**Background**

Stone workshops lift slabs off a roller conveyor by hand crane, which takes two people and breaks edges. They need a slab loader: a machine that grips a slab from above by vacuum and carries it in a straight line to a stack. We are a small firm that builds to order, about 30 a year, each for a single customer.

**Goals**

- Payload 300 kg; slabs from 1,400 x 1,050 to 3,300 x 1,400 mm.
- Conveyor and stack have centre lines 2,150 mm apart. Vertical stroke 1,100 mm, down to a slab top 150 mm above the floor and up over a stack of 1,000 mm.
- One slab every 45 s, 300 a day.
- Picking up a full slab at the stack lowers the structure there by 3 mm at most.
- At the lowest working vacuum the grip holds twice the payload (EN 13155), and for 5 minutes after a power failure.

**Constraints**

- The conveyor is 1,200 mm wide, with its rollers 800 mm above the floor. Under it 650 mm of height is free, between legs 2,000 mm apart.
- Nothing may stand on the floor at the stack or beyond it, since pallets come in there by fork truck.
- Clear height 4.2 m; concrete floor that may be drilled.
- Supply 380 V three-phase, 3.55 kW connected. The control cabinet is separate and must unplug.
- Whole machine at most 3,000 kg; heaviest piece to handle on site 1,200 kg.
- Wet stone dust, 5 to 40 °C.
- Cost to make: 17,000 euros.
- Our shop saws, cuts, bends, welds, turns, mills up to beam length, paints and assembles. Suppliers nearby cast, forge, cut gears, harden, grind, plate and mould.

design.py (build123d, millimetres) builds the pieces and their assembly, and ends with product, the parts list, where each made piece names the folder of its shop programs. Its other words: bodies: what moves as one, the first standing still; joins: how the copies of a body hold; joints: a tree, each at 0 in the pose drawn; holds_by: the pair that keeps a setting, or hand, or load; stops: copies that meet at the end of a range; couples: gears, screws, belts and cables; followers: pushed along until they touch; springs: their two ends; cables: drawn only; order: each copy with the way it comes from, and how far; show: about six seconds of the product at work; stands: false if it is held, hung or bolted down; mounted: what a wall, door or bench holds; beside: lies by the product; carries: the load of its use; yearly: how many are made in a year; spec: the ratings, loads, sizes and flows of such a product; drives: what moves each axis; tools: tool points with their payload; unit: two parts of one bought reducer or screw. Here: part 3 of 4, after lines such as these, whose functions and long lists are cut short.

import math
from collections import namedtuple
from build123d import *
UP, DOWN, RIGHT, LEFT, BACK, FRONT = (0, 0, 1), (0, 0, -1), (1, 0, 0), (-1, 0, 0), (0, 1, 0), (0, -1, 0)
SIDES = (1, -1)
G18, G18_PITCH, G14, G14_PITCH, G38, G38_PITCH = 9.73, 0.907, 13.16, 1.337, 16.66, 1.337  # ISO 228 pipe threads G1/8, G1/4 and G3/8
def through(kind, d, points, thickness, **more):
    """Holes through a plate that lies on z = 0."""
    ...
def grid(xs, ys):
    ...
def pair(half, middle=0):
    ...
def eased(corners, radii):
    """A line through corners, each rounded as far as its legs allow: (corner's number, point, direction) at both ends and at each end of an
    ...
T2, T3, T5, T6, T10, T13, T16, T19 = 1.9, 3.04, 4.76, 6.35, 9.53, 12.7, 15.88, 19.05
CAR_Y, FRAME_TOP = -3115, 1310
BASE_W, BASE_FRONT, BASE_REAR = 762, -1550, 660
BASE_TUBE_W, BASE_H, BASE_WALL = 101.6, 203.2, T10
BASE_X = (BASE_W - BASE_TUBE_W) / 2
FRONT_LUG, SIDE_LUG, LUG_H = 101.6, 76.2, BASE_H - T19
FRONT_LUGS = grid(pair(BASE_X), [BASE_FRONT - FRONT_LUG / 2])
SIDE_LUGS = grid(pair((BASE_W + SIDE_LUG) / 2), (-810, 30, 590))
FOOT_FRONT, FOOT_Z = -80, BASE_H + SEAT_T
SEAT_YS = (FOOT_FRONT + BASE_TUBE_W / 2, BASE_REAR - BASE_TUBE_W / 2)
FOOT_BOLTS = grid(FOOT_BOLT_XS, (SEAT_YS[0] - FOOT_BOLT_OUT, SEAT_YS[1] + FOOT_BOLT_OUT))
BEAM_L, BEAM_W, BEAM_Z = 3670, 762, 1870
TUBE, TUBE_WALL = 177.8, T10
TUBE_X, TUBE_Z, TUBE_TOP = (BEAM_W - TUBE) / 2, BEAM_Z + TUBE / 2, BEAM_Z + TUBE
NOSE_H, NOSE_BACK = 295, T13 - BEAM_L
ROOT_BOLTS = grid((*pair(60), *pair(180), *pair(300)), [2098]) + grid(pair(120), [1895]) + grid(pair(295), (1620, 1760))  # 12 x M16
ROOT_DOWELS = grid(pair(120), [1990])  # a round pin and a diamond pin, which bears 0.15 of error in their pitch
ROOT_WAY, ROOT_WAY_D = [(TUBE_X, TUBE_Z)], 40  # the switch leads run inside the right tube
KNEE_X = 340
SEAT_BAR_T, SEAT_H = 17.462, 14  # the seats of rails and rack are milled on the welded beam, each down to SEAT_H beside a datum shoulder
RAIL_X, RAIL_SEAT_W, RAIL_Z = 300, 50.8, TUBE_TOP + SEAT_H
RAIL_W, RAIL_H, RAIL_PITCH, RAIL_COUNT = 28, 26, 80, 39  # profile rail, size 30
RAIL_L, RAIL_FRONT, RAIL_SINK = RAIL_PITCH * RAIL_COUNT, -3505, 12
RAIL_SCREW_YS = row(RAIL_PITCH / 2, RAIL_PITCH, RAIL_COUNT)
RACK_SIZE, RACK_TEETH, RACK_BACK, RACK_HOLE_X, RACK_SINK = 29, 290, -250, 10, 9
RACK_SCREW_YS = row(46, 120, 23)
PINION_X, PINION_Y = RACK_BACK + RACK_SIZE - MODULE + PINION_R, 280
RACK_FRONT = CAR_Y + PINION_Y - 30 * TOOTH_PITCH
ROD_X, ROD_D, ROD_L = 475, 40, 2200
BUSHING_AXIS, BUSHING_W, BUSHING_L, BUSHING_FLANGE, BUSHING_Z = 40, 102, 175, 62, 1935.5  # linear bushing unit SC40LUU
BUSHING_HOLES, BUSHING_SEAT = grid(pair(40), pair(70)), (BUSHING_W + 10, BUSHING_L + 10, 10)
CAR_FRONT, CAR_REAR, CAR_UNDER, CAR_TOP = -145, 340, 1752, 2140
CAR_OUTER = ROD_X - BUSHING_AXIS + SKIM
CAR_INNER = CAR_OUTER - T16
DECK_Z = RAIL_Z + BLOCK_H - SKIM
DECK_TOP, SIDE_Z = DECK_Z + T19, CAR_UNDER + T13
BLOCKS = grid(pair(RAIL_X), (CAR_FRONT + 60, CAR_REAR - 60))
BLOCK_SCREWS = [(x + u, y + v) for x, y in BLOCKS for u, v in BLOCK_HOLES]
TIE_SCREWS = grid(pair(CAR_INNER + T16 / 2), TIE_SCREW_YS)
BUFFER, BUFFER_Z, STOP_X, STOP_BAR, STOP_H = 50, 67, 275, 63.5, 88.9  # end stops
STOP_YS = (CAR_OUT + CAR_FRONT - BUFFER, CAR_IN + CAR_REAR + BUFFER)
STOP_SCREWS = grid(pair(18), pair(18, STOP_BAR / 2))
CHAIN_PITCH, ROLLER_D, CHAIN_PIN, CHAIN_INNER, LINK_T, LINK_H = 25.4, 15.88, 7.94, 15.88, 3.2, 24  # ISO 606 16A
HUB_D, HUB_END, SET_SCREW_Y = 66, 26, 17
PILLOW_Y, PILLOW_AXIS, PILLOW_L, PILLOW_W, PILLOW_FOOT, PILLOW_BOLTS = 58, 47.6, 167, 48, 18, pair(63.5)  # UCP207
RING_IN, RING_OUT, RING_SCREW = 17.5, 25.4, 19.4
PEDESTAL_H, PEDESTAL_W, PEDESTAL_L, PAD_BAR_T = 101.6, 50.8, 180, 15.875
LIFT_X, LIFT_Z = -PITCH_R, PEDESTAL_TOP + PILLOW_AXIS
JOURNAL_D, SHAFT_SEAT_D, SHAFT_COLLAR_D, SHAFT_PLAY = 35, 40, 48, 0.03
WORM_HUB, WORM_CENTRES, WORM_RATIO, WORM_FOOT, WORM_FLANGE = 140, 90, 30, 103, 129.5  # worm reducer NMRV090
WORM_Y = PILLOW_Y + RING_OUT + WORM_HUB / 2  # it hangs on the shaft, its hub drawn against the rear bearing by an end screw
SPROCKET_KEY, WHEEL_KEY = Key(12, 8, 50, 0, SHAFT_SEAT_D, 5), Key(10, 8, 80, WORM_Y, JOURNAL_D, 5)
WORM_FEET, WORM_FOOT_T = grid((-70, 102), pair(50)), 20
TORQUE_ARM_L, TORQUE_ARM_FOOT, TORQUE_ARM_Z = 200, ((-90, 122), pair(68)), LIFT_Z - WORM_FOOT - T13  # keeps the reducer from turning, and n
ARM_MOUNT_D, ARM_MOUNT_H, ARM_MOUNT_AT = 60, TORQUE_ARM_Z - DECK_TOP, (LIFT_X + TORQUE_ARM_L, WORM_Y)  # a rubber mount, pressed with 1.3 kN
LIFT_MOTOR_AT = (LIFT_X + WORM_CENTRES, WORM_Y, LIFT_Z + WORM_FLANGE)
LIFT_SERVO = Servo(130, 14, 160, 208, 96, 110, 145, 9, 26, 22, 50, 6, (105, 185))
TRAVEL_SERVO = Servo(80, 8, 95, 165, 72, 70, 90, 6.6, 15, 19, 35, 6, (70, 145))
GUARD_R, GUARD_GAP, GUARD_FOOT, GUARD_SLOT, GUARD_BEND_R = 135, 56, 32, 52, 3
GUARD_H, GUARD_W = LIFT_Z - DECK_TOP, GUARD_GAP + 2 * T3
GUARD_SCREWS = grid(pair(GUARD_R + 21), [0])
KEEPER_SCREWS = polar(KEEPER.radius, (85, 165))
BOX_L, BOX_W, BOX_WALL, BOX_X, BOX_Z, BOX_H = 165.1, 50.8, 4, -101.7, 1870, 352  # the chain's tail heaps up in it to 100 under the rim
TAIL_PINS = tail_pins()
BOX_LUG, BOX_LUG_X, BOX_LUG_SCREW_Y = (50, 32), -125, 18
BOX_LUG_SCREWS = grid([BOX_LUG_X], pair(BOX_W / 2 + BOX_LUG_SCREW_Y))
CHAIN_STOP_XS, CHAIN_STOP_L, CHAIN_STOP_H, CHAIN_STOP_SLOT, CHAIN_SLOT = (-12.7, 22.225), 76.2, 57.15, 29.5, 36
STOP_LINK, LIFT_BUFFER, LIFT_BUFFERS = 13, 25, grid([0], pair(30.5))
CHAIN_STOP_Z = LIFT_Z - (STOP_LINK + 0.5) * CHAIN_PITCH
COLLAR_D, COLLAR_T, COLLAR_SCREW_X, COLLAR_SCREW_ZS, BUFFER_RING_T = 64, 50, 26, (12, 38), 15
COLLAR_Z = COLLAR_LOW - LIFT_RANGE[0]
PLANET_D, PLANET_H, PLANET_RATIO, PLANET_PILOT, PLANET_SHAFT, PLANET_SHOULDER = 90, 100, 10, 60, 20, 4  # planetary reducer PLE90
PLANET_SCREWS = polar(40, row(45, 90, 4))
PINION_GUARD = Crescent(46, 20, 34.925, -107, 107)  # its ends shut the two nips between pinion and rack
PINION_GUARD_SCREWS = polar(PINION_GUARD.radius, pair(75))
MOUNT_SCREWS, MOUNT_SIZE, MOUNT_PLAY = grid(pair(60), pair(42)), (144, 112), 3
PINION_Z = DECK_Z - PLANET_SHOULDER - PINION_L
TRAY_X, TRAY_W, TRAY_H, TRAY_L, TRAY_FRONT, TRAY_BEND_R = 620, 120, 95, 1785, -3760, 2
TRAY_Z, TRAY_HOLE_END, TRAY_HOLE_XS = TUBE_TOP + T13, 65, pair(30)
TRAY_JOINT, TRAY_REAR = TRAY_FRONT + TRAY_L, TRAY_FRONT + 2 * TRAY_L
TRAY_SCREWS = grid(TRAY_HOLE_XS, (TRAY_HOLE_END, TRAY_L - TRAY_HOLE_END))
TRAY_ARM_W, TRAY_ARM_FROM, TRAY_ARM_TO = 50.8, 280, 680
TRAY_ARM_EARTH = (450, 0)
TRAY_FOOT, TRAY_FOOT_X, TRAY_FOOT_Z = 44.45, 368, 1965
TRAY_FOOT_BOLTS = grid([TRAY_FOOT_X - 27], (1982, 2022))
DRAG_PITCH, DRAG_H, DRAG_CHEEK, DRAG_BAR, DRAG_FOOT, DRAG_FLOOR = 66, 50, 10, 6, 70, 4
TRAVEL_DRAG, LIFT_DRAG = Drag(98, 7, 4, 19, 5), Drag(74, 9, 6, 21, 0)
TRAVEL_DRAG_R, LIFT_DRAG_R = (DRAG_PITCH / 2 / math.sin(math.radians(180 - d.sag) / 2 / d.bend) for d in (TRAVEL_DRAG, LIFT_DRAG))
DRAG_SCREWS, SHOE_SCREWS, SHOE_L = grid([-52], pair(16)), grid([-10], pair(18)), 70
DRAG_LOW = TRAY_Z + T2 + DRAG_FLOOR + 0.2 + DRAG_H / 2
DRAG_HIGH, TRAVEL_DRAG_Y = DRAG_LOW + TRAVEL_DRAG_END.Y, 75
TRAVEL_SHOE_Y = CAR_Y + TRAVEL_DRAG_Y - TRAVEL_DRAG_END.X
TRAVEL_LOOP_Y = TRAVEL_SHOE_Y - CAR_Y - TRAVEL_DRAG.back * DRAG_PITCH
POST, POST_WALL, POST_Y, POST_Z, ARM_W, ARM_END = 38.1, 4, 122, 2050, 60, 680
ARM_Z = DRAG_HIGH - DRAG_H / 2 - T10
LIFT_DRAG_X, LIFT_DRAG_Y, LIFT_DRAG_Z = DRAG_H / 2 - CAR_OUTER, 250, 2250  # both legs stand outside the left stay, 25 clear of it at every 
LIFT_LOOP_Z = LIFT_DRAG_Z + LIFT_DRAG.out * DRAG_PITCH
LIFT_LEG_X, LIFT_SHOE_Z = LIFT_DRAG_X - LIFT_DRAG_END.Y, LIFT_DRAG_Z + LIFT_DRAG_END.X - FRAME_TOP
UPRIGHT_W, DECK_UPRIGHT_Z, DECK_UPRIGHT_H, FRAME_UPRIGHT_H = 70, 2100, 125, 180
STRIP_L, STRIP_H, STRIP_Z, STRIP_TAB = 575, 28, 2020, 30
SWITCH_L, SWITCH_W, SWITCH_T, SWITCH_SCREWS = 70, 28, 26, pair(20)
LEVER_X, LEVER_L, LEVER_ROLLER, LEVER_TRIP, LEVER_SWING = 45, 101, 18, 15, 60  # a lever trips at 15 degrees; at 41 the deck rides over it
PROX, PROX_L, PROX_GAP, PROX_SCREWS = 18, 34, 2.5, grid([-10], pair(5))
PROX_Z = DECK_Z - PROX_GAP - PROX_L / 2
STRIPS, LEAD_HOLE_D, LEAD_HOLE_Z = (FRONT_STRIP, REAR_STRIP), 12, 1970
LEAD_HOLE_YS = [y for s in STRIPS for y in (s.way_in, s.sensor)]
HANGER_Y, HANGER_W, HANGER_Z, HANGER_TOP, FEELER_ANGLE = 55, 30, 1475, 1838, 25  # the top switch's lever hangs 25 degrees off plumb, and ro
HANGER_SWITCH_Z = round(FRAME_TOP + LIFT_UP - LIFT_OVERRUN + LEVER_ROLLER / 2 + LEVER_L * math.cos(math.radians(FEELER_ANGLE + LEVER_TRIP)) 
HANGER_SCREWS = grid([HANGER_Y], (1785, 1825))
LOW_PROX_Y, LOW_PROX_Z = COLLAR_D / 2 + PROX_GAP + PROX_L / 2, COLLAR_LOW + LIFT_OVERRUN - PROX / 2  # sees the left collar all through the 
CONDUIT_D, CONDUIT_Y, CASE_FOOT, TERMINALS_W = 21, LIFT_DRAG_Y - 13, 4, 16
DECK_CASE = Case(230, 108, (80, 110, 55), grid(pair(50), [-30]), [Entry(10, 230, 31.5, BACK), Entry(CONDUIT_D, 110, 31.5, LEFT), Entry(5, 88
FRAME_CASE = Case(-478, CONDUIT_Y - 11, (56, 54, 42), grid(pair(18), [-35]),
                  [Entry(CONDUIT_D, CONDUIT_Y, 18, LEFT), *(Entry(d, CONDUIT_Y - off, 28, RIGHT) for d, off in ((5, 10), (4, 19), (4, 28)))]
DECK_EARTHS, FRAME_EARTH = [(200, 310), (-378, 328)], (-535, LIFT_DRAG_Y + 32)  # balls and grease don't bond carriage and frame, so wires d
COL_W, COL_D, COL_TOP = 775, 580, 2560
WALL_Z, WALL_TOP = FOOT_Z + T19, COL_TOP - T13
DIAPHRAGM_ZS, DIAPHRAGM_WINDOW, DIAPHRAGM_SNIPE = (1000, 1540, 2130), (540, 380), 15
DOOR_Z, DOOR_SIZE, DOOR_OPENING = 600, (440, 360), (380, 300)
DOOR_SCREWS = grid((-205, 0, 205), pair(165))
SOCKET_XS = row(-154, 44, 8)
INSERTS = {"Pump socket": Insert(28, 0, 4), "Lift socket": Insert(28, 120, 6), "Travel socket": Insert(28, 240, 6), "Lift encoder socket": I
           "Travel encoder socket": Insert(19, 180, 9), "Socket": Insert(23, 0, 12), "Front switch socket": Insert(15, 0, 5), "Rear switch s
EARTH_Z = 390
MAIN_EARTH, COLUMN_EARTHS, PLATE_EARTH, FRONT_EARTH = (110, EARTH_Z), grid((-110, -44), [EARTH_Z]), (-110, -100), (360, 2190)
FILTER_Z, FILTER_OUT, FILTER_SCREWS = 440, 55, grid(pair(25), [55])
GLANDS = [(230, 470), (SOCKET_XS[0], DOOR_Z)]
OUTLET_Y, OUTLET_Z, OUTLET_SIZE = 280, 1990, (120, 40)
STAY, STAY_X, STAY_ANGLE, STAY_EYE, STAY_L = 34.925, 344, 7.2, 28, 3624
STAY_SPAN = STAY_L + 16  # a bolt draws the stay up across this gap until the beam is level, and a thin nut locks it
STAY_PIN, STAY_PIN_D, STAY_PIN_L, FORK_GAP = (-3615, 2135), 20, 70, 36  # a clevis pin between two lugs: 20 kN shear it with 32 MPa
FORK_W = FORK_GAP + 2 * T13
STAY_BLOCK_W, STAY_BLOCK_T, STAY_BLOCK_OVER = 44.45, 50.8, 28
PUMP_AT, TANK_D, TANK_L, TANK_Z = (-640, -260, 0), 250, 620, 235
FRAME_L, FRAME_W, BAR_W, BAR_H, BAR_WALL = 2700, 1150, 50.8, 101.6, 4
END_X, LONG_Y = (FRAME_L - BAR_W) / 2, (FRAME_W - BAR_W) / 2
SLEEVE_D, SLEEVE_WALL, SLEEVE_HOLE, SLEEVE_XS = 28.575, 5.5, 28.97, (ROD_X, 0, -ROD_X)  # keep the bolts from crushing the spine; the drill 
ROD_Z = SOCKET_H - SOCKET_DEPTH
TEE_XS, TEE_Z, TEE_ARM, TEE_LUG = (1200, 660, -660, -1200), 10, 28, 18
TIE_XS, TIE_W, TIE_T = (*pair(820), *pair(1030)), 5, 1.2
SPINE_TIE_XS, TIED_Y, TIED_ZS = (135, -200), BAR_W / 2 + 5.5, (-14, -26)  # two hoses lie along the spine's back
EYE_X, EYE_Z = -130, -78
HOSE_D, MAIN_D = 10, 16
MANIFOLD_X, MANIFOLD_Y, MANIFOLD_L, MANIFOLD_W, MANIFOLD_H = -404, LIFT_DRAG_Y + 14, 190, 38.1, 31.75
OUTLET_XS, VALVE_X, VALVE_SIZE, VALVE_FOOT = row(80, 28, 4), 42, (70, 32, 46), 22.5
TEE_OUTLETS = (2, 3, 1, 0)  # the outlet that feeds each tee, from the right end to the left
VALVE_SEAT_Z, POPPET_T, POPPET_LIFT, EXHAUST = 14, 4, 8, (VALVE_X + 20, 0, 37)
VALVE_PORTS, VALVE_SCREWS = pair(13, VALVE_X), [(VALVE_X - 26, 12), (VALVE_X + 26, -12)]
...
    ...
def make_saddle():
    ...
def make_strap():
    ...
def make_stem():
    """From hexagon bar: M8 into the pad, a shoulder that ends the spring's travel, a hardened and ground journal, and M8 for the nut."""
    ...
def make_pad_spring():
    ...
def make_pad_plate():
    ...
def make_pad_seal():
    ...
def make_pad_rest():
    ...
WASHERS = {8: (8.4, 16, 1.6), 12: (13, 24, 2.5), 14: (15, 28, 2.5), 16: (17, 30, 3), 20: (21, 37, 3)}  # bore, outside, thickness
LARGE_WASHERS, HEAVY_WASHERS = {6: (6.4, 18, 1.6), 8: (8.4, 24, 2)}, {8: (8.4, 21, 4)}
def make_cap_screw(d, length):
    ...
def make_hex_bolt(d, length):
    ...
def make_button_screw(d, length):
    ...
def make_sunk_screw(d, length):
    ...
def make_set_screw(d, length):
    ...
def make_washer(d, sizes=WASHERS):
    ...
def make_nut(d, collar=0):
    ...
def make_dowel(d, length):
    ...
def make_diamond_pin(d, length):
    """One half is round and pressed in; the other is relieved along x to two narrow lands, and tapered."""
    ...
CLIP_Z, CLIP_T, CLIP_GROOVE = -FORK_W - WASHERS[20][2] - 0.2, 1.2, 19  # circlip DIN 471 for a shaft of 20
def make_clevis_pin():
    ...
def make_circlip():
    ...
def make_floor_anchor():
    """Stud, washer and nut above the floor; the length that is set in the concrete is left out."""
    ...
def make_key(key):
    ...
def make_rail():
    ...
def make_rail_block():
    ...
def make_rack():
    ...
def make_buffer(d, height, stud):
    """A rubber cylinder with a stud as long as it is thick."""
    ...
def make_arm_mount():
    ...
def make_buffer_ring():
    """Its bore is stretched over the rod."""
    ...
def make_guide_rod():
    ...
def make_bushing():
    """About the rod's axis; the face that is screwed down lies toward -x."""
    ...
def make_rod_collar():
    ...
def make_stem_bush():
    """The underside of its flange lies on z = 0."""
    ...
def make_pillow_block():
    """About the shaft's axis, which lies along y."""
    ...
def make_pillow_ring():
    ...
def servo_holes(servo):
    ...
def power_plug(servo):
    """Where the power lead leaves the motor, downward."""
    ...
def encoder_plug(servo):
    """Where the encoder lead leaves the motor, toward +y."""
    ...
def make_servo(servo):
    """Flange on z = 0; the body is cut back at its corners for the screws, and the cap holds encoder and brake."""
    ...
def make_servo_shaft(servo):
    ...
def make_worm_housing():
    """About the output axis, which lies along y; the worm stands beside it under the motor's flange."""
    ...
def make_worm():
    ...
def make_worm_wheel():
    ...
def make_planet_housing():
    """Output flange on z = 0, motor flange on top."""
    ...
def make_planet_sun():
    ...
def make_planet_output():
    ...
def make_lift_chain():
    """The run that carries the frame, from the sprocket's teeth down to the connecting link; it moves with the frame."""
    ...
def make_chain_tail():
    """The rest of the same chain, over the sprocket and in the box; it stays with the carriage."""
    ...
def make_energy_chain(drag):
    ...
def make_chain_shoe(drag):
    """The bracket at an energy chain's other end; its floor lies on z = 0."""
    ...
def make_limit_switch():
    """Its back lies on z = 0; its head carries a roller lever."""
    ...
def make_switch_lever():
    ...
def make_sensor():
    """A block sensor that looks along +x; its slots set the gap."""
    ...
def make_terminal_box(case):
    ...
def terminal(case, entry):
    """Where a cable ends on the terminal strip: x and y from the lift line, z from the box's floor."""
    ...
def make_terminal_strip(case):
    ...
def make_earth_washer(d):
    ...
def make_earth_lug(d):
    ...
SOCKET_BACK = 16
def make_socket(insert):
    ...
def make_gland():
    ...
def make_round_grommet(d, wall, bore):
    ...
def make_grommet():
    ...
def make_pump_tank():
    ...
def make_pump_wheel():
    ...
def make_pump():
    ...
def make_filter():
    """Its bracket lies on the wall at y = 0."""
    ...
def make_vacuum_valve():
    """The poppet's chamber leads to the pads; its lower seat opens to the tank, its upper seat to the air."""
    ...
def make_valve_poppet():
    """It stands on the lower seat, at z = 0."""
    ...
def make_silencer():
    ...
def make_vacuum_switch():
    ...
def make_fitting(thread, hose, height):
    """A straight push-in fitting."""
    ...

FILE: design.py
def make_slide_valve():
    with BuildPart() as valve:
        extrude(hexagon(19, 0), amount=12)
        extrude(hexagon(19, 46), amount=12)
        peg(17, (0, 0, 0), UP, SLIDE_VALVE_H - 4)
        peg(14, (0, 0, 0), UP, SLIDE_VALVE_H)
        peg(G14, (0, 0, 0), DOWN, 9)
        Hole(3.5)
        peg(HOSE_D + 0.4, (0, 0, SLIDE_VALVE_H), DOWN, 12, Mode.SUBTRACT)
    return valve.part


def make_valve_sleeve():
    with BuildPart() as sleeve:
        peg(30, (0, 0, 12), UP, 34)
        chamfer(sleeve.edges().filter_by(GeomType.CIRCLE), 2)
        Hole(8.5)
    return sleeve.part


def make_tee():
    """The tube comes in from -x and leaves along both ways of y."""
    with BuildPart() as tee:
        block((0, TEE_LUG + 6), pair(6), (0, 4))
        for d, mode in ((19, Mode.ADD), (7, Mode.SUBTRACT)):
            peg(d, (0, -TEE_ARM, TEE_Z), BACK, 2 * TEE_ARM, mode)
            peg(d - 1, (0, 0, TEE_Z), LEFT, TEE_ARM, mode)
        for way in (BACK, FRONT, LEFT):
            peg(HOSE_D + 0.4, Vector(0, 0, TEE_Z) + Vector(way) * (TEE_ARM - 12), way, 12, Mode.SUBTRACT)
        drill(through("cut", 4.3, [(TEE_LUG, 0)], 4))
    return tee.part

def make_hose_tie():
    """Round the spine and the hose on its top."""
    with BuildPart() as tie:
        for grow, mode in ((TIE_T, Mode.ADD), (0, Mode.SUBTRACT)):
            with BuildSketch(Plane.YZ):
                with Locations((0, -BAR_H / 2)):
                    RectangleRounded(BAR_W + 2 * grow, BAR_H + 2 * grow, 2 * BAR_WALL + grow)
                with Locations((0, HOSE_D / 4)):
                    SlotCenterToCenter(HOSE_D / 2, HOSE_D + 1.6 + 2 * grow, rotation=90)
            extrude(amount=TIE_W / 2, both=True, mode=mode)
    return tie.part


def make_spine_tie():
    """Round the spine and the two hoses on its back."""
    with BuildPart() as tie:
        for grow, mode in ((TIE_T, Mode.ADD), (0, Mode.SUBTRACT)):
            with BuildSketch(Plane.YZ):
                with Locations((0, -BAR_H / 2)):
                    RectangleRounded(BAR_W + 2 * grow, BAR_H + 2 * grow, 2 * BAR_WALL + grow)
                with Locations((BAR_W / 2, sum(TIED_ZS) / 2)):
                    RectangleRounded(2 * (HOSE_D + 1.2 + grow), TIED_ZS[0] - TIED_ZS[1] + HOSE_D + 1.6 + 2 * grow, HOSE_D / 2 + grow)
            extrude(amount=TIE_W / 2, both=True, mode=mode)
    return tie.part


KNOB_STUD = 18


def make_star_knob():
    with BuildPart() as knob:
        with BuildSketch(Plane.XY.offset(11)):
            Circle(20)
            with PolarLocations(23.5, 7):
                Circle(7, mode=Mode.SUBTRACT)
        extrude(amount=11)
        with Locations((0, 0, 5.5)):
            Cone(8, 11, 11)
        peg(8, (0, 0, 0), DOWN, KNOB_STUD)
    return knob.part


# ================================================================ places
def facing(point, way, x=None):
    """A place at a point, with its z along a direction."""
    return Plane(point, x_dir=x, z_dir=way).location


def across(y, x=0, z=0):
    """For a plate drawn in x and height: its underside at y, its thickness toward the front."""
    return facing((x, y, z), FRONT, RIGHT)


def along(x, y=0, z=0):
    """For a plate drawn in y and height: its underside at x, its thickness toward the right."""
    return facing((x, y, z), RIGHT, BACK)


def spots(place, points, z=0, way=UP):
    """Places for screws, washers and nuts at points of a pattern."""
    return [place * facing((x, y, z), way) for x, y in points]


def copies(piece, *lists):
    return [place * piece for places in lists for place in places]


HERE, UPRIGHT, TURNED = Location(), Rot(0, -90, 0), Rot(0, 0, 180)
CAR, FRAME = Pos(0, CAR_Y, 0), Pos(0, CAR_Y, FRAME_TOP)
DECK, SHAFT = CAR * Pos(0, 0, DECK_Z), CAR * facing((LIFT_X, 0, LIFT_Z), BACK, RIGHT)
LIFT_MOTOR, WORM_CASE = CAR * Pos(*LIFT_MOTOR_AT), CAR * Pos(LIFT_X, WORM_Y, LIFT_Z)
PLANET = CAR * Pos(PINION_X, PINION_Y, DECK_Z)
TRAVEL_MOTOR, PINION = PLANET * Pos(0, 0, PLANET_H), CAR * Pos(PINION_X, PINION_Y, PINION_Z)
STRIP = along(BEAM_W / 2)
DOOR = across(COL_D + T5, z=DOOR_Z)
TORQUE_ARM = CAR * Pos(LIFT_X, WORM_Y, TORQUE_ARM_Z)
HUB_WASHER = SHAFT * Pos(0, 0, WORM_Y + WORM_HUB / 2)
TAIL_PIN, CHAIN_STOP = CAR * across(0, *TAIL_PINS[-1]), CAR * Pos(0, 0, CHAIN_STOP_Z)
RAILS = [Pos(x, RAIL_FRONT, RAIL_Z) for x in pair(RAIL_X)]
RACK = Pos(RACK_BACK, RACK_FRONT, RAIL_Z)
END_STOPS = [Pos(x, y, TUBE_TOP) * turn for y, turn in zip(STOP_YS, (TURNED, HERE)) for x in pair(STOP_X)]
STAYS = [Pos(x, *STAY_PIN) * Rot(STAY_ANGLE, 0, 0) for x in pair(STAY_X)]
STAY_PINS = [facing((s * (STAY_X + FORK_W / 2), *STAY_PIN), (s, 0, 0), BACK) for s in SIDES]
TRAYS = [Pos(TRAY_X, y, TRAY_Z) for y in (TRAY_FRONT, TRAY_JOINT)]
TRAY_ARM_YS = (-BEAM_L - TRAY_ARM_W / 2, TRAY_REAR - TRAY_HOLE_END - 0.4)
SOCKETS = dict(zip(INSERTS, spots(DOOR, grid(SOCKET_XS, [0]), 0, DOWN)))
EARTH_TERMINAL = facing((MAIN_EARTH[0], COL_D, EARTH_Z), BACK, RIGHT)
EARTH_STUDS = [DOOR * Pos(*PLATE_EARTH, T5), *(across(COL_D) * Pos(x, z, T13) for x, z in COLUMN_EARTHS)]
EARTH_SCREWS = [across(0, *FRONT_EARTH) * Rot(0, 0, -90), Pos(TRAY_ARM_EARTH[0], TRAY_ARM_YS[1], TRAY_Z),
                *(DECK * Pos(x, y, T19) * Rot(0, 0, turn) for (x, y), turn in zip(DECK_EARTHS, (-90, 180))), FRAME * Pos(*FRAME_EARTH, T6) * Rot(0, 0, 90)]
EARTHS = EARTH_STUDS + EARTH_SCREWS
LIMIT_SWITCHES = [STRIP * Pos(s.switch, STRIP_Z, T5) * turn for s, turn in zip(STRIPS, (HERE, TURNED))]
LIMIT_SWITCHES.append(CAR * facing((-CAR_OUTER - T13 / 2, HANGER_Y - HANGER_W / 2, HANGER_SWITCH_Z), FRONT, DOWN))
LEVERS = [switch * Pos(LEVER_X, 0, 0) * Rot(0, 0, angle) for switch, angle in zip(LIMIT_SWITCHES, (90, -90, FEELER_ANGLE))]
SENSORS = [STRIP * Pos(s.sensor, PROX_Z, T5) * Rot(0, 0, 90) for s in STRIPS]
SENSORS += [CAR * facing((-ROD_X, LOW_PROX_Y, LOW_PROX_Z), UP, FRONT), FRAME * facing((EYE_X, BAR_W / 2, EYE_Z), BACK, DOWN)]
BUSHINGS = [CAR * Pos(ROD_X, 0, BUSHING_Z), CAR * Pos(-ROD_X, 0, BUSHING_Z) * TURNED]
COLLARS = [CAR * Pos(ROD_X, 0, COLLAR_Z), CAR * Pos(-ROD_X, 0, COLLAR_Z) * TURNED]
PILLOWS = [CAR * Pos(LIFT_X, y, LIFT_Z) for y in pair(PILLOW_Y)]
PILLOW_RINGS = [SHAFT * Pos(0, 0, PILLOW_Y), SHAFT * Pos(0, 0, -PILLOW_Y) * Rot(180, 0, 0)]
CHAIN_BOX = CAR * facing((BOX_X, 0, BOX_Z + BOX_H / 2), FRONT, UP)
TRAVEL_CHAIN = CAR * facing((TRAY_X, TRAVEL_DRAG_Y, DRAG_HIGH), RIGHT, FRONT)
LIFT_CHAIN = CAR * facing((LIFT_DRAG_X, LIFT_DRAG_Y, LIFT_DRAG_Z), FRONT, UP)
TRAVEL_SHOE = facing((TRAY_X, TRAVEL_SHOE_Y, TRAY_Z + T2), UP, FRONT)
LIFT_SHOE_X = LIFT_LEG_X - DRAG_H / 2 - 0.2 - DRAG_FLOOR
LIFT_SHOE = FRAME * facing((LIFT_SHOE_X, LIFT_DRAG_Y, LIFT_SHOE_Z), RIGHT, UP)
DECK_BOX, FRAME_BOX = CAR * Pos(DECK_CASE.x, DECK_CASE.y, DECK_TOP), FRAME * Pos(FRAME_CASE.x, FRAME_CASE.y, T6)
MANIFOLD = FRAME * Pos(MANIFOLD_X, MANIFOLD_Y, T6)
VALVE = MANIFOLD * Pos(0, 0, MANIFOLD_H)
OUTLETS = [MANIFOLD * facing((OUTLET_XS[k], -MANIFOLD_W / 2, MANIFOLD_H / 2), FRONT) for k in TEE_OUTLETS]
TEES = [FRAME * Pos(x, 0, 0) * (HERE if x > 0 else TURNED) for x in TEE_XS]
PAD_PLACES = [FRAME * Pos(x, y, 0) * (HERE if x > 0 else TURNED) for x, y in PADS]
END_PADS, INNER_PADS = (1, 2, 7, 8), (3, 4, 5, 6)
STEMS = [place * Pos(x, 0, PAD_TOP) for place in PAD_PLACES for x in STEM_XS]
STEM_BUSHES = [place * Pos(x, 0, -BAR_H) for place in PAD_PLACES for x in STEM_XS]
END_PORTS, INNER_PORTS = ([PAD_PLACES[k - 1] * Pos(*PORT, PAD_TOP) for k in pads] for pads in (END_PADS, INNER_PADS))
PUMP = Pos(*PUMP_AT)

if __name__ == "__main__":
    push_in, sensor = make_fitting(G14, HOSE_D, FITTING_H), make_sensor()
    assembly = Compound(children=[
        *copies(make_base_side(), [Pos(s * BASE_X, (BASE_FRONT + BASE_REAR) / 2, BASE_H / 2) * Rot(0, 0, -90 * s) for s in SIDES]),  # Base side
        *copies(make_base_end(), [Pos(0, BASE_FRONT + BASE_TUBE_W / 2, BASE_H / 2) * TURNED, Pos(0, SEAT_YS[1], BASE_H / 2)]),  # Base end
        Pos(0, SEAT_YS[0], BASE_H / 2) * make_base_cross(),  # Base cross-1
        *copies(make_column_seat(), [Pos(0, SEAT_YS[0], BASE_H), Pos(0, SEAT_YS[1], BASE_H) * TURNED]),  # Column seat
        *copies(make_front_foot(), spots(HERE, FRONT_LUGS)),  # Front foot
        *copies(make_side_foot(), spots(HERE, SIDE_LUGS)),  # Side foot
        *copies(make_front_lug(), [Pos(x, y, T19 + LUG_H / 2) * UPRIGHT for x, y in FRONT_LUGS]),  # Front lug
        *copies(make_side_lug(), [Pos(x, y, T19 + LUG_H / 2) * UPRIGHT for x, y in SIDE_LUGS]),  # Side lug
        *copies(make_floor_anchor(), spots(HERE, FRONT_LUGS + SIDE_LUGS)),  # Floor anchor

        Pos(0, 0, FOOT_Z) * make_column_foot(),  # Column foot-1
        across(T19) * make_column_front(),  # Column front-1
        across(COL_D) * make_column_back(),  # Column back-1
        along(-COL_W / 2) * make_column_left(),  # Column left-1
        along(COL_W / 2 - T13) * make_column_right(),  # Column right-1
        *copies(make_diaphragm(), [Pos(0, 0, z) for z in DIAPHRAGM_ZS]),  # Diaphragm
        Pos(0, 0, WALL_TOP) * make_column_cap(),  # Column cap-1
        *copies(make_stay_block(), [stay * Pos(0, STAY_SPAN + STAY_BLOCK_T / 2, 0) for stay in STAYS]),  # Stay block
        *copies(make_washer(20), spots(HERE, FOOT_BOLTS, WALL_Z)),  # Foot washer
        *copies(make_hex_bolt(20, 45), spots(HERE, FOOT_BOLTS, WALL_Z + WASHERS[20][2])),  # Foot bolt
        DOOR * make_plug_plate(),  # Plug plate-1
        *copies(make_cap_screw(6, 16), spots(DOOR, DOOR_SCREWS, 0, DOWN)),  # Plate screw
        SOCKETS["Pump socket"] * make_socket(INSERTS["Pump socket"]),  # Pump socket-1
        SOCKETS["Lift socket"] * make_socket(INSERTS["Lift socket"]),  # Lift socket-1
        SOCKETS["Travel socket"] * make_socket(INSERTS["Travel socket"]),  # Travel socket-1
        SOCKETS["Lift encoder socket"] * make_socket(INSERTS["Lift encoder socket"]),  # Lift encoder socket-1
        SOCKETS["Travel encoder socket"] * make_socket(INSERTS["Travel encoder socket"]),  # Travel encoder socket-1
        SOCKETS["Socket"] * make_socket(INSERTS["Socket"]),  # Socket-1
        SOCKETS["Front switch socket"] * make_socket(INSERTS["Front switch socket"]),  # Front switch socket-1
        SOCKETS["Rear switch socket"] * make_socket(INSERTS["Rear switch socket"]),  # Rear switch socket-1
        EARTH_TERMINAL * make_earth_washer(8),  # Main earth washer-1
        EARTH_TERMINAL * Pos(0, 0, 1) * make_earth_lug(8),  # Main earth lug-1
        EARTH_TERMINAL * Pos(0, 0, 2) * make_hex_bolt(8, 16),  # Main earth bolt-1
        *copies(make_cap_screw(6, 25), [place * facing((0, 0, -wall), DOWN) for place, wall in zip(EARTH_STUDS, (T5, T13, T13))]),  # Earth stud
        *copies(make_cap_screw(6, 10), [place * Pos(0, 0, 2) for place in EARTH_SCREWS]),  # Earth screw
        *copies(make_earth_washer(6), EARTHS),  # Earth lock washer
        *copies(make_earth_lug(6), [place * Pos(0, 0, 1) for place in EARTHS]),  # Earth lug
        *copies(make_nut(6), [place * Pos(0, 0, 2) for place in EARTH_STUDS]),  # Earth nut
        *copies(make_gland(), spots(across(0), GLANDS)),  # Gland
        along(COL_W / 2, OUTLET_Y, OUTLET_Z) * make_grommet(),  # Grommet-1
        across(0) * Pos(*ROOT_WAY[0]) * make_round_grommet(ROOT_WAY_D, T19, 26),  # Root grommet-1
        Pos(0, 0, FILTER_Z) * make_filter(),  # Vacuum filter-1
        *copies(make_cap_screw(6, 16), spots(across(0, z=FILTER_Z), FILTER_SCREWS, 3)),  # Filter screw
        PUMP * make_pump_tank(),  # Pump tank-1
        PUMP * make_pump(),  # Vacuum pump-1
        *copies(make_pump_wheel(), [PUMP * facing((x, -190, 75), RIGHT) for x in pair(132)]),  # Pump wheel

        across(0) * make_root_flange(),  # Root flange-1
        Pos(-TUBE_X, 0, TUBE_Z) * make_left_beam(),  # Left beam-1
        Pos(TUBE_X, 0, TUBE_Z) * make_right_beam(),  # Right beam-1
        across(NOSE_BACK) * make_nose_plate(),  # Nose plate-1
        *copies(make_knee(), [along(x - T13 / 2, -T19, BEAM_Z) for x in pair(KNEE_X)]),  # Knee
        *copies(make_rail_seat(), [rail * Pos(0, 0, -SEAT_H) for rail in RAILS]),  # Rail seat
        RACK * Pos(0, 0, -SEAT_H) * make_rack_seat(),  # Rack seat-1
        *copies(make_stay_lug(), [along(x + u - T13 / 2, NOSE_BACK, STAY_PIN[1]) for x in pair(STAY_X) for u in pair((FORK_GAP + T13) / 2)]),  # Stay lug
        across(18, *ROOT_DOWELS[0]) * make_dowel(16, 36),  # Root dowel-1
        across(18, *ROOT_DOWELS[1]) * make_diamond_pin(16, 36),  # Diamond pin-1
        *copies(make_washer(16), spots(across(-T19), ROOT_BOLTS)),  # Root washer
        *copies(make_cap_screw(16, 40), spots(across(-T19), ROOT_BOLTS, WASHERS[16][2])),  # Root bolt
        *copies(make_stay(), STAYS),  # Stay
        *copies(make_clevis_pin(), STAY_PINS),  # Stay pin
        *copies(make_washer(20), [pin * facing((0, 0, -FORK_W), DOWN) for pin in STAY_PINS]),  # Stay washer
        *copies(make_circlip(), [pin * Pos(0, 0, CLIP_Z) for pin in STAY_PINS]),  # Stay clip
        *copies(make_nut(20), [stay * facing((0, STAY_L, 0), BACK) for stay in STAYS]),  # Stay nut
        *copies(make_hex_bolt(20, 100), [stay * facing((0, STAY_SPAN + STAY_BLOCK_T, 0), BACK) for stay in STAYS]),  # Stay bolt
        *copies(make_rail(), RAILS),  # Rail
        *copies(make_cap_screw(8, 25), *[spots(rail, grid([0], RAIL_SCREW_YS), RAIL_H - RAIL_SINK) for rail in RAILS]),  # Rail screw
        RACK * make_rack(),  # Rack-1
        *copies(make_cap_screw(8, 30), spots(RACK, grid([RACK_HOLE_X], RACK_SCREW_YS), RACK_SIZE - RACK_SINK)),  # Rack screw
        *copies(make_end_stop(), END_STOPS),  # End stop
        *copies(make_cap_screw(8, 100), *[spots(stop, STOP_SCREWS, STOP_H) for stop in END_STOPS]),  # Stop screw
        *copies(make_buffer(BUFFER, BUFFER, 10), [stop * facing((0, 0, BUFFER_Z), FRONT) for stop in END_STOPS]),  # Buffer
        STRIP * make_front_strip(),  # Front strip-1
        STRIP * make_rear_strip(),  # Rear strip-1
        *copies(make_cap_screw(5, 12), *[spots(STRIP, grid(s.screws, [STRIP_Z]), T5) for s in STRIPS]),  # Strip screw
        *copies(make_round_grommet(LEAD_HOLE_D, TUBE_WALL, 5.6), [STRIP * Pos(y, LEAD_HOLE_Z, 0) for y in LEAD_HOLE_YS]),  # Lead grommet
        *copies(make_limit_switch(), LIMIT_SWITCHES[:2]),  # Limit switch
        *copies(make_switch_lever(), LEVERS[:2]),  # Switch lever
        LIMIT_SWITCHES[2] * make_limit_switch(),  # Top limit switch-1
        LEVERS[2] * make_switch_lever(),  # Switch feeler-1
        *copies(make_cap_screw(4, 30), *[spots(switch, grid(SWITCH_SCREWS, [0]), SWITCH_T) for switch in LIMIT_SWITCHES]),  # Switch screw
        *copies(sensor, SENSORS[:3]),  # Proximity switch
        SENSORS[3] * sensor,  # Slab sensor-1
        *copies(make_cap_screw(3, 22), *[spots(place, PROX_SCREWS, PROX) for place in SENSORS]),  # Sensor screw

        facing((TRAY_FOOT_X, -BEAM_L, TRAY_FOOT_Z), UP, LEFT) * make_tray_foot(),  # Tray foot-1
        *copies(make_hex_bolt(8, 16), spots(across(-BEAM_L), TRAY_FOOT_BOLTS, T5)),  # Tray foot bolt
        *copies(make_tray_arm(), [Pos(0, y, TUBE_TOP) for y in TRAY_ARM_YS]),  # Tray arm
        *copies(make_tray(), TRAYS),  # Tray
        Pos(TRAY_X, TRAY_JOINT, TRAY_Z - T6) * make_tray_splice(),  # Tray splice-1
        *copies(make_button_screw(6, 8), *[spots(tray, TRAY_SCREWS, T2) for tray in TRAYS]),  # Tray screw
        TRAVEL_SHOE * make_chain_shoe(TRAVEL_DRAG),  # Travel chain shoe-1
        LIFT_SHOE * make_chain_shoe(LIFT_DRAG),  # Lift chain shoe-1
        *copies(make_sunk_screw(5, 12), spots(TRAVEL_SHOE, SHOE_SCREWS, DRAG_FLOOR - 0.05), spots(LIFT_SHOE, SHOE_SCREWS, DRAG_FLOOR - 0.05)),  # Shoe screw
        *copies(make_nut(5), spots(TRAVEL_SHOE, SHOE_SCREWS, -T2, DOWN)),  # Shoe nut
        TRAVEL_CHAIN * make_energy_chain(TRAVEL_DRAG),  # Travel energy chain-1
        LIFT_CHAIN * make_energy_chain(LIFT_DRAG),  # Lift energy chain-1
        *copies(make_button_screw(6, 10), [chain * facing((u, DRAG_H / 2 - DRAG_FLOOR, w), FRONT) for chain in (TRAVEL_CHAIN, LIFT_CHAIN) for u, w in DRAG_SCREWS]),  # Chain foot screw

        *copies(make_rail_block(), [CAR * Pos(x, y, RAIL_Z) for x, y in BLOCKS]),  # Rail block
        DECK * make_deck(),  # Deck-1
        CAR * along(CAR_INNER) * make_right_side(),  # Right side-1
        CAR * along(-CAR_OUTER) * make_left_side(),  # Left side-1
        *copies(make_washer(8, HEAVY_WASHERS), spots(DECK, BLOCK_SCREWS, T19)),  # Block washer
        *copies(make_cap_screw(8, 30), spots(DECK, BLOCK_SCREWS, T19 + HEAVY_WASHERS[8][2])),  # Block screw
        CAR * Pos(0, 0, CAR_UNDER) * make_lower_tie(),  # Lower tie-1
        *copies(make_cap_screw(8, 30), spots(CAR, TIE_SCREWS, CAR_UNDER, DOWN)),  # Tie screw
        *copies(make_pedestal(), [CAR * Pos(LIFT_X, y, DECK_TOP + PEDESTAL_H / 2) for y in pair(PILLOW_Y)]),  # Pedestal
        *copies(make_pedestal_bar(), [CAR * Pos(LIFT_X, y, DECK_TOP + PEDESTAL_H) for y in pair(PILLOW_Y)]),  # Pedestal bar
        CHAIN_BOX * make_chain_box(),  # Chain box-1
        CAR * Pos(BOX_X, 0, BOX_Z - T5) * make_box_floor(),  # Box floor-1
        *copies(make_chain_stripper(), [CAR * across(y + T13 / 2, LIFT_X, LIFT_Z) for y in pair(BOX_W / 2 - BOX_WALL - T13 / 2)]),  # Chain stripper
        *copies(make_tail_boss(), [TAIL_PIN * Pos(0, 0, z - T10 / 2) for z in pair(BOX_W / 2 - BOX_WALL - T10 / 2)]),  # Tail boss
        *copies(make_box_lug(), [DECK * Pos(BOX_LUG_X, 0, -T6) * turn * Pos(0, BOX_W / 2, 0) for turn in (HERE, TURNED)]),  # Box lug
        *copies(make_cap_screw(6, 20), spots(DECK, BOX_LUG_SCREWS, -T6, DOWN)),  # Lug screw
        CAR * Pos(CAR_OUTER + POST / 2, POST_Y, (POST_Z + ARM_Z) / 2) * UPRIGHT * make_arm_post(),  # Arm post-1
        CAR * Pos(0, 0, ARM_Z) * make_arm(),  # Arm-1
        CAR * across(POST_Y + T6 / 2, CAR_OUTER + POST, ARM_Z) * make_arm_gusset(),  # Arm gusset-1
        CAR * along(-CAR_OUTER - T6, LIFT_DRAG_Y, DECK_UPRIGHT_Z) * make_deck_upright(),  # Deck upright-1
        CAR * Pos(0, 0, LOW_PROX_Z - T6) * make_sensor_tab(),  # Sensor tab-1
        CAR * along(-CAR_OUTER - T13) * make_switch_hanger(),  # Switch hanger-1
        *copies(make_cap_screw(6, 25), spots(CAR * along(-CAR_OUTER - T13), HANGER_SCREWS, 0, DOWN)),  # Hanger screw
        *copies(make_bushing(), BUSHINGS),  # Rod bushing
        *copies(make_cap_screw(8, 75), [place * facing((BUSHING_FLANGE - BUSHING_AXIS, y, z), RIGHT) for place in BUSHINGS for y, z in BUSHING_HOLES]),  # Bushing screw
        DECK_BOX * make_terminal_box(DECK_CASE),  # Carriage terminal box-1
        FRAME_BOX * make_terminal_box(FRAME_CASE),  # Frame terminal box-1
        DECK_BOX * make_terminal_strip(DECK_CASE),  # Carriage terminals-1
        FRAME_BOX * make_terminal_strip(FRAME_CASE),  # Frame terminals-1
        *copies(make_cap_screw(5, 10), spots(DECK_BOX, DECK_CASE.screws, CASE_FOOT), spots(FRAME_BOX, FRAME_CASE.screws, CASE_FOOT)),  # Box screw

        PLANET * Pos(0, 0, -T10) * make_drive_mount(),  # Drive mount-1
        PLANET * make_planet_housing(),  # Travel reducer-1
        TRAVEL_MOTOR * make_planet_sun(),  # Travel sun-1
        PLANET * make_planet_output(),  # Travel output-1
        *copies(make_sunk_screw(6, 20), spots(PLANET, PLANET_SCREWS, 0.08 - T10, DOWN)),  # Reducer screw
        TRAVEL_MOTOR * make_servo(TRAVEL_SERVO),  # Travel motor-1
        TRAVEL_MOTOR * make_servo_shaft(TRAVEL_SERVO),  # Travel rotor-1
        *copies(make_cap_screw(6, 20), spots(TRAVEL_MOTOR, servo_holes(TRAVEL_SERVO), TRAVEL_SERVO.flange)),  # Travel motor screw
        PINION * make_pinion(),  # Pinion-1
        PINION * Pos(0, 0, -T3) * make_end_washer(),  # End washer-1
        *copies(make_cap_screw(6, 16), spots(PINION, [(0, 0)], -T3, DOWN)),  # Pinion screw
        PLANET * Pos(0, 0, -T10 - PINION_GUARD.thickness) * make_pinion_guard(),  # Pinion guard-1
        *copies(make_washer(6, LARGE_WASHERS), spots(PLANET, PINION_GUARD_SCREWS, -T10 - PINION_GUARD.thickness, DOWN)),  # Pinion guard washer
        *copies(make_cap_screw(6, 45), spots(PLANET, PINION_GUARD_SCREWS, -T10 - PINION_GUARD.thickness - LARGE_WASHERS[6][2], DOWN)),  # Pinion guard screw
        *copies(make_washer(8), spots(PLANET, MOUNT_SCREWS, T19)),  # Mount washer
        *copies(make_cap_screw(8, 30), spots(PLANET, MOUNT_SCREWS, T19 + WASHERS[8][2])),  # Mount screw

        SHAFT * make_lift_shaft(),  # Lift shaft-1
        SHAFT * make_key(SPROCKET_KEY),  # Sprocket key-1
        SHAFT * make_key(WHEEL_KEY),  # Wheel key-1
        SHAFT * make_sprocket(),  # Sprocket-1
        SHAFT * facing((key_top(SPROCKET_KEY) - 0.3 + 10, 0, SET_SCREW_Y), RIGHT) * make_set_screw(8, 10),  # Sprocket screw-1
        *copies(make_pillow_block(), PILLOWS),  # Pillow block
        *copies(make_pillow_ring(), PILLOW_RINGS),  # Pillow ring
        *copies(make_set_screw(8, 8), [ring * facing(((JOURNAL_D - SHAFT_PLAY) / 2 + 8, 0, RING_SCREW), RIGHT) for ring in PILLOW_RINGS]),  # Ring screw
        *copies(make_washer(14), *[spots(place, grid(PILLOW_BOLTS, [0]), PILLOW_FOOT - PILLOW_AXIS) for place in PILLOWS]),  # Pillow washer
        *copies(make_hex_bolt(14, 35), *[spots(place, grid(PILLOW_BOLTS, [0]), PILLOW_FOOT - PILLOW_AXIS + WASHERS[14][2]) for place in PILLOWS]),  # Pillow bolt

        CAR * Pos(*ARM_MOUNT_AT, DECK_TOP) * make_arm_mount(),  # Arm mount-1
        TORQUE_ARM * make_torque_arm(),  # Torque arm-1
        TORQUE_ARM * Pos(TORQUE_ARM_L, 0, T13) * make_cap_screw(10, 25),  # Arm screw-1
        HUB_WASHER * make_hub_washer(),  # Hub washer-1
        HUB_WASHER * Pos(0, 0, T6) * make_cap_screw(10, 35),  # Hub screw-1
        WORM_CASE * make_worm_housing(),  # Lift reducer-1
        LIFT_MOTOR * make_worm(),  # Lift worm-1
        SHAFT * Pos(0, 0, WORM_Y) * make_worm_wheel(),  # Lift wheel-1
        *copies(make_washer(12), spots(WORM_CASE, WORM_FEET, WORM_FOOT_T - WORM_FOOT)),  # Reducer washer
        *copies(make_nut(12, 3.6), spots(WORM_CASE, WORM_FEET, WORM_FOOT_T - WORM_FOOT + WASHERS[12][2])),  # Reducer nut
        *copies(make_sunk_screw(12, 55), spots(TORQUE_ARM, WORM_FEET, 0.06, DOWN)),  # Reducer bolt
        LIFT_MOTOR * make_servo(LIFT_SERVO),  # Lift motor-1
        LIFT_MOTOR * make_servo_shaft(LIFT_SERVO),  # Lift rotor-1
        *copies(make_cap_screw(8, 25), spots(LIFT_MOTOR, servo_holes(LIFT_SERVO), LIFT_SERVO.flange)),  # Lift motor screw
        CAR * across(0, z=LIFT_Z) * make_lift_chain(),  # Lift chain-1
        CAR * across(0) * make_chain_tail(),  # Chain tail-1
        TAIL_PIN * Pos(0, 0, -BOX_W / 2) * make_dowel(CHAIN_PIN, BOX_W),  # Tail pin-1
        CHAIN_STOP * make_chain_stop(),  # Chain stop-1
        *copies(make_dowel(CHAIN_PIN, CHAIN_STOP_L), [CHAIN_STOP * across(CHAIN_STOP_L / 2, z=z) for z in pair(CHAIN_PITCH / 2)]),  # Stop pin
        *copies(make_buffer(LIFT_BUFFER, LIFT_BUFFER, 6), spots(DECK, LIFT_BUFFERS, 0, DOWN)),  # Lift buffer
        CAR * Pos(LIFT_X, 0, DECK_TOP) * make_guard_band(),  # Guard band-1
        CAR * across(-GUARD_GAP / 2, LIFT_X, LIFT_Z) * make_front_cheek(),  # Front cheek-1
        CAR * across(GUARD_W / 2, LIFT_X, LIFT_Z) * make_rear_cheek(),  # Rear cheek-1
        CAR * across(GUARD_GAP / 2, LIFT_X, LIFT_Z) * make_chain_keeper(),  # Chain keeper-1
        *copies(make_button_screw(6, 16), spots(CAR * across(GUARD_W / 2, LIFT_X, LIFT_Z), KEEPER_SCREWS, 0, DOWN)),  # Keeper screw
        *copies(make_cap_screw(6, 16), spots(CAR * Pos(LIFT_X, 0, DECK_TOP), GUARD_SCREWS, T3)),  # Guard screw

        *copies(make_long_bar(), [FRAME * Pos(0, LONG_Y, -BAR_H / 2), FRAME * Pos(0, -LONG_Y, -BAR_H / 2) * TURNED]),  # Long bar
        *copies(make_end_bar(), [FRAME * Pos(s * END_X, 0, -BAR_H / 2) * Rot(0, 0, -90 * s) for s in SIDES]),  # End bar
        FRAME * Pos(0, 0, -BAR_H / 2) * make_spine(),  # Spine-1
        *copies(make_cross_bar(), [FRAME * Pos(x, y, -BAR_H / 2) * Rot(0, 0, 90) for x, y in grid(pair(ROD_X), pair(LONG_Y / 2))]),  # Cross bar
        FRAME * make_sleeve(),  # Sleeve-1
        *copies(make_rod_socket(), spots(FRAME, grid(pair(ROD_X), [0]))),  # Rod socket
        FRAME * make_valve_plate(),  # Valve plate-1
        FRAME * along(LIFT_SHOE_X - T6, LIFT_DRAG_Y, T6) * make_frame_upright(),  # Frame upright-1
        *copies(make_guide_rod(), spots(FRAME, grid(pair(ROD_X), [0]), ROD_Z)),  # Guide rod
        FRAME * make_chain_anchor(),  # Chain anchor-1
        *copies(make_washer(16), spots(FRAME, grid(SLEEVE_XS, [0]), -BAR_H, DOWN)),  # Spine washer
        *copies(make_cap_screw(16, 130), spots(FRAME, [(0, 0)], -BAR_H - WASHERS[16][2], DOWN)),  # Spine bolt
        *copies(make_cap_screw(16, 140), spots(FRAME, grid(pair(ROD_X), [0]), -BAR_H - WASHERS[16][2], DOWN)),  # Rod bolt
        *copies(make_buffer_ring(), COLLARS),  # Buffer ring
        *copies(make_rod_collar(), COLLARS),  # Rod collar
        *copies(make_cap_screw(6, 20), [place * facing((COLLAR_SCREW_X, -8, z), FRONT) for place in COLLARS for z in COLLAR_SCREW_ZS]),  # Collar screw
        FRAME * Pos(0, 0, ROD_Z + ROD_L) * make_top_bar(),  # Top bar-1
        *copies(make_hex_bolt(16, 35), spots(FRAME, grid(pair(ROD_X), [0]), ROD_Z + ROD_L + T10)),  # Top bolt

        MANIFOLD * make_manifold(),  # Manifold-1
        *copies(make_cap_screw(5, 40), spots(MANIFOLD, MANIFOLD_SCREWS, MANIFOLD_H)),  # Manifold screw
        VALVE * make_vacuum_valve(),  # Vacuum valve-1
        VALVE * Pos(VALVE_X, 0, VALVE_SEAT_Z) * make_valve_poppet(),  # Valve poppet-1
        VALVE * facing(EXHAUST, RIGHT) * make_silencer(),  # Silencer-1
        *copies(make_cap_screw(4, 30), spots(MANIFOLD, VALVE_SCREWS, MANIFOLD_H + VALVE_FOOT)),  # Valve screw
        MANIFOLD * facing((MANIFOLD_L, 0, MANIFOLD_H / 2), RIGHT) * make_vacuum_switch(),  # Vacuum switch-1
        MANIFOLD * facing((0, 0, MANIFOLD_H / 2), LEFT) * make_fitting(G38, MAIN_D, CHECK_VALVE_H),  # Inlet fitting-1
        *copies(push_in, [OUTLETS[0], OUTLETS[-1]]),  # Outlet fitting
        *copies(push_in, OUTLETS[1:-1]),  # Inner outlet fitting
        *copies(make_tee(), TEES),  # Tee
        *copies(make_cap_screw(4, 10), *[spots(tee, [(TEE_LUG, 0)], 4) for tee in TEES]),  # Tee screw
        *copies(make_hose_tie(), [FRAME * Pos(x, 0, 0) for x in TIE_XS]),  # Hose tie
        *copies(make_spine_tie(), [FRAME * Pos(x, 0, 0) for x in SPINE_TIE_XS]),  # Spine tie

        *copies(make_saddle(), [place * Pos(0, 0, -BAR_H) for place in PAD_PLACES]),  # Saddle
        *copies(make_nut(8), [place * Pos(0, 0, SADDLE_TOP) for place in PAD_PLACES]),  # Weld nut
        *copies(make_star_knob(), [place * Pos(0, 0, KNOB_STUD) for place in PAD_PLACES]),  # Star knob
        *copies(make_strap(), [place * Pos(0, 0, STRAP_Z) for place in PAD_PLACES]),  # Strap
        *copies(make_cap_screw(6, 16), *[spots(place, SADDLE_SCREWS, SADDLE_T - BAR_H) for place in PAD_PLACES]),  # Saddle screw
        *copies(make_stem_bush(), STEM_BUSHES),  # Stem bush
        *copies(make_cap_screw(4, 10), *[spots(bush, BUSH_SCREWS, BUSH_FLANGE_T - BUSH_SINK) for bush in STEM_BUSHES]),  # Bush screw
        *copies(make_pad_plate(), [place * Pos(0, 0, PAD_TOP - T13) for place in PAD_PLACES]),  # Pad plate
        *copies(make_pad_seal(), [place * Pos(0, 0, PAD_TOP - T13 - SEAL_T) for place in PAD_PLACES]),  # Pad seal
        *copies(make_pad_rest(), [place * Pos(0, 0, PAD_TOP - T13 - REST_T) for place in PAD_PLACES]),  # Pad rest
        *copies(make_stem(), STEMS),  # Stem
        *copies(make_pad_spring(), STEMS),  # Pad spring
        *copies(make_washer(8, LARGE_WASHERS), [stem * Pos(0, 0, STEM_L) for stem in STEMS]),  # Stem washer
        *copies(make_nut(8, 2.7), [stem * Pos(0, 0, STEM_L + LARGE_WASHERS[8][2]) for stem in STEMS]),  # Stem nut
        *copies(push_in, INNER_PORTS),  # Pad fitting
        *copies(make_slide_valve(), END_PORTS),  # Slide valve
        *copies(make_valve_sleeve(), END_PORTS),  # Valve sleeve
    ])


# ================================================================ cables and hoses
def spot(place, point=(0, 0, 0)):
    return tuple((place * Pos(*point)).position)


def on(body, *points):
    """Corners of a cable's way: on the carriage y counts from the lift line, on the frame and its pads z counts from the frame's top too."""
    return [(body, spot({"base": HERE, "carriage": CAR}.get(body, FRAME), p[:3]), *p[3:]) for p in points]


def cable(d, finish, *ways, radius=None):
    """A cable along rounded corners; a corner may give its own radius as a fourth number."""
    corners = [corner for way in ways for corner in way]
    radii = [corner[2] if len(corner) > 2 else radius or 3.4 * d for corner in corners[1:-1]]
    return {"d": d, "finish": finish, "through": [[corners[k][0], [round(v, 2) for v in point], [round(v, 4) for v in way]] for k, point, way in eased([c[1] for c in corners], radii)]}


BLACK, GREEN, RED, CHAIN_RED = "black rubber", "green plastic", "#e8261c plastic", "#a82a16 paint"
SOCKET_Y, DECK_RUN, DECK_WAY_Y = COL_D + T5 - SOCKET_BACK, DECK_TOP + DECK_CASE.entries[0].z, 250
Lanes = namedtuple("Lanes", "signals hose lift lift_encoder travel travel_encoder earth")
LANE = Lanes(-32.5, -18.5, -3, 8.5, 18.5, 28.5, 35.5)  # side by side across the travel chain
LANE_Y = Lanes(*(DECK_WAY_Y + lane for lane in LANE))  # and where they come down on the deck


def to_carriage(x, lane):
    """Up the column at x, out by the grommet, along the tray, round the travel chain and down onto the deck, under the stay."""
    y, tray, loop, deck = OUTLET_Y + lane, TRAY_X + lane, TRAVEL_LOOP_Y - TRAVEL_DRAG_R, DECK_WAY_Y + lane
    sagged = DRAG_HIGH - (TRAVEL_DRAG_Y - loop) * math.tan(math.radians(TRAVEL_DRAG.sag))
    return (on("base", (x, y, OUTLET_Z), (tray, y, OUTLET_Z, 110 + lane), (tray, 20, OUTLET_Z, 120), (tray, -130, DRAG_LOW, 120))
            + on("carriage", (tray, loop, DRAG_LOW, TRAVEL_DRAG_R), (tray, loop, sagged, TRAVEL_DRAG_R), (tray, TRAVEL_DRAG_Y, DRAG_HIGH, 300),
                 (tray, deck, DRAG_HIGH), (510, deck, DRAG_HIGH), (440, deck, DECK_RUN)))


def socket_x(name):
    return spot(SOCKETS[name])[0]


def from_socket(name, lane):
    x = socket_x(name)
    return on("base", (x, SOCKET_Y, DOOR_Z), (x, OUTLET_Y + lane, DOOR_Z, 80)) + to_carriage(x, lane)


def to_frame(y, z):
    """Under the left stay, round the lift's energy chain and down to the frame."""
    top = LIFT_LOOP_Z + LIFT_DRAG_R
    return on("carriage", (LIFT_DRAG_X, y, DECK_RUN), (LIFT_DRAG_X, y, top, LIFT_DRAG_R), (LIFT_LEG_X, y, top, LIFT_DRAG_R)) + on("frame", (LIFT_LEG_X, y, z))


def through_beam(socket, side, lane, y):
    """From one side of a socket through the column and the right tube to the grommet at y."""
    x, across_tube, up = socket_x(socket) + 4 * side, TUBE_X + lane, TUBE_Z + 4 * side
    return on("base", (x, SOCKET_Y, DOOR_Z), (x, 170 + lane + 3 * side, DOOR_Z), (x, 170 + lane + 3 * side, up), (across_tube, 170 + lane + 3 * side, up), (across_tube, -100, up),
              (across_tube, y, LEAD_HOLE_Z))


def switch_lead(socket, strip, way, lane):
    """To a limit switch, whose gland points along way."""
    out = BEAM_W / 2 + T5 + SWITCH_T / 2
    return through_beam(socket, 1, lane, strip.way_in) + on("base", (out + 4, strip.way_in, LEAD_HOLE_Z), (out, strip.way_in, STRIP_Z), (out, strip.switch + way * (SWITCH_L / 2 + 12), STRIP_Z))


def sensor_lead(socket, strip, lane):
    out = BEAM_W / 2 + T5 + PROX / 2
    return through_beam(socket, -1, lane, strip.sensor) + on("base", (out + 5, strip.sensor, LEAD_HOLE_Z), (out, strip.sensor, STRIP_Z), (out, strip.sensor, PROX_Z - PROX_L / 2))


def tee_hose(outlet, tee_x):
    """From the manifold past the rod to a tee. Those to the right are tied along the spine's back; those to the end tees dip under the inner tees' branches."""
    x, s, z, inner = MANIFOLD_X + OUTLET_XS[outlet], math.copysign(1, tee_x), T6 + MANIFOLD_H / 2, abs(tee_x) < TIE_XS[0]
    y, tied = (33, TIED_ZS[0]) if inner else (47, TIED_ZS[1])
    start = [(x, MANIFOLD_Y - MANIFOLD_W / 2 - FITTING_H, z)]
    start += [(x, VALVE_PLATE[2], z), (x, TIED_Y, tied, 3.4 * HOSE_D), (250, TIED_Y, tied), (330, y, tied)] if s > 0 else [(x, y, z)]
    way = [(s * 525, y, 8), (s * 585, 0, TEE_Z)] if inner else [(s * 540, y, 8), (s * 655, y, -10), (s * 730, 42, 9), (s * 785, 0, 5.3), (s * 1090, 0, 5.3), (s * 1135, 0, TEE_Z)]
    return on("frame", *start, (s * 425, y, 8), *way, (tee_x - s * TEE_ARM, 0, TEE_Z))


def pad_hose(number):
    """From a tee in an arch to its pad; at the ends it passes over the end bar beside the knob, and behind the left rod over the valve plate."""
    (x, y), tee_x, end = PADS[number - 1], TEE_XS[(number - 1) // 2], number in END_PADS
    s, side = math.copysign(1, x), math.copysign(1, y)
    port = (x + s * PORT[0], y + s * PORT[1])
    if end:
        arch = [(tee_x, side * 90, TEE_Z, 150), (x - s * 72, port[1] - side * 5, 38, 62), (*port, 24, 68)]
    elif s < 0 < side:
        arch = [(tee_x, 85, TEE_Z, 90), (port[0], 200, 62, 120), (*port, 62, 90)]
    else:
        arch = [(tee_x, side * 225, TEE_Z, 150), (*port, 50, 90)]
    return on("frame", (tee_x, side * TEE_ARM, TEE_Z), *arch) + on(f"pad {number}", (*port, PAD_TOP + (SLIDE_VALVE_H if end else FITTING_H)))


def from_lug(body, number, corners=2):
    """How a wire leaves an earth lug: straight out, and then away from the plate."""
    return [(body, spot(EARTHS[number], point)) for point in [(0, 20, 4), (0, 45, 4), (0, 58, 45)][:corners]]


LIFT_POWER, LIFT_ENCODER = (Vector(LIFT_MOTOR_AT) + plug(LIFT_SERVO) for plug in (power_plug, encoder_plug))
TRAVEL_POWER, TRAVEL_ENCODER = (Vector(PINION_X, PINION_Y, DECK_Z + PLANET_H) + plug(TRAVEL_SERVO) for plug in (power_plug, encoder_plug))
DECK_ENDS, FRAME_ENDS = ([tuple(terminal(case, entry) + Vector(0, 0, z)) for entry in case.entries] for case, z in ((DECK_CASE, DECK_TOP), (FRAME_CASE, T6)))
HOSE_Y, EARTH_Y = MANIFOLD_Y, MANIFOLD_Y + 10.5
SWITCH_X, SWITCH_Y = -CAR_OUTER - T13 / 2, HANGER_Y - HANGER_W / 2 - SWITCH_T / 2
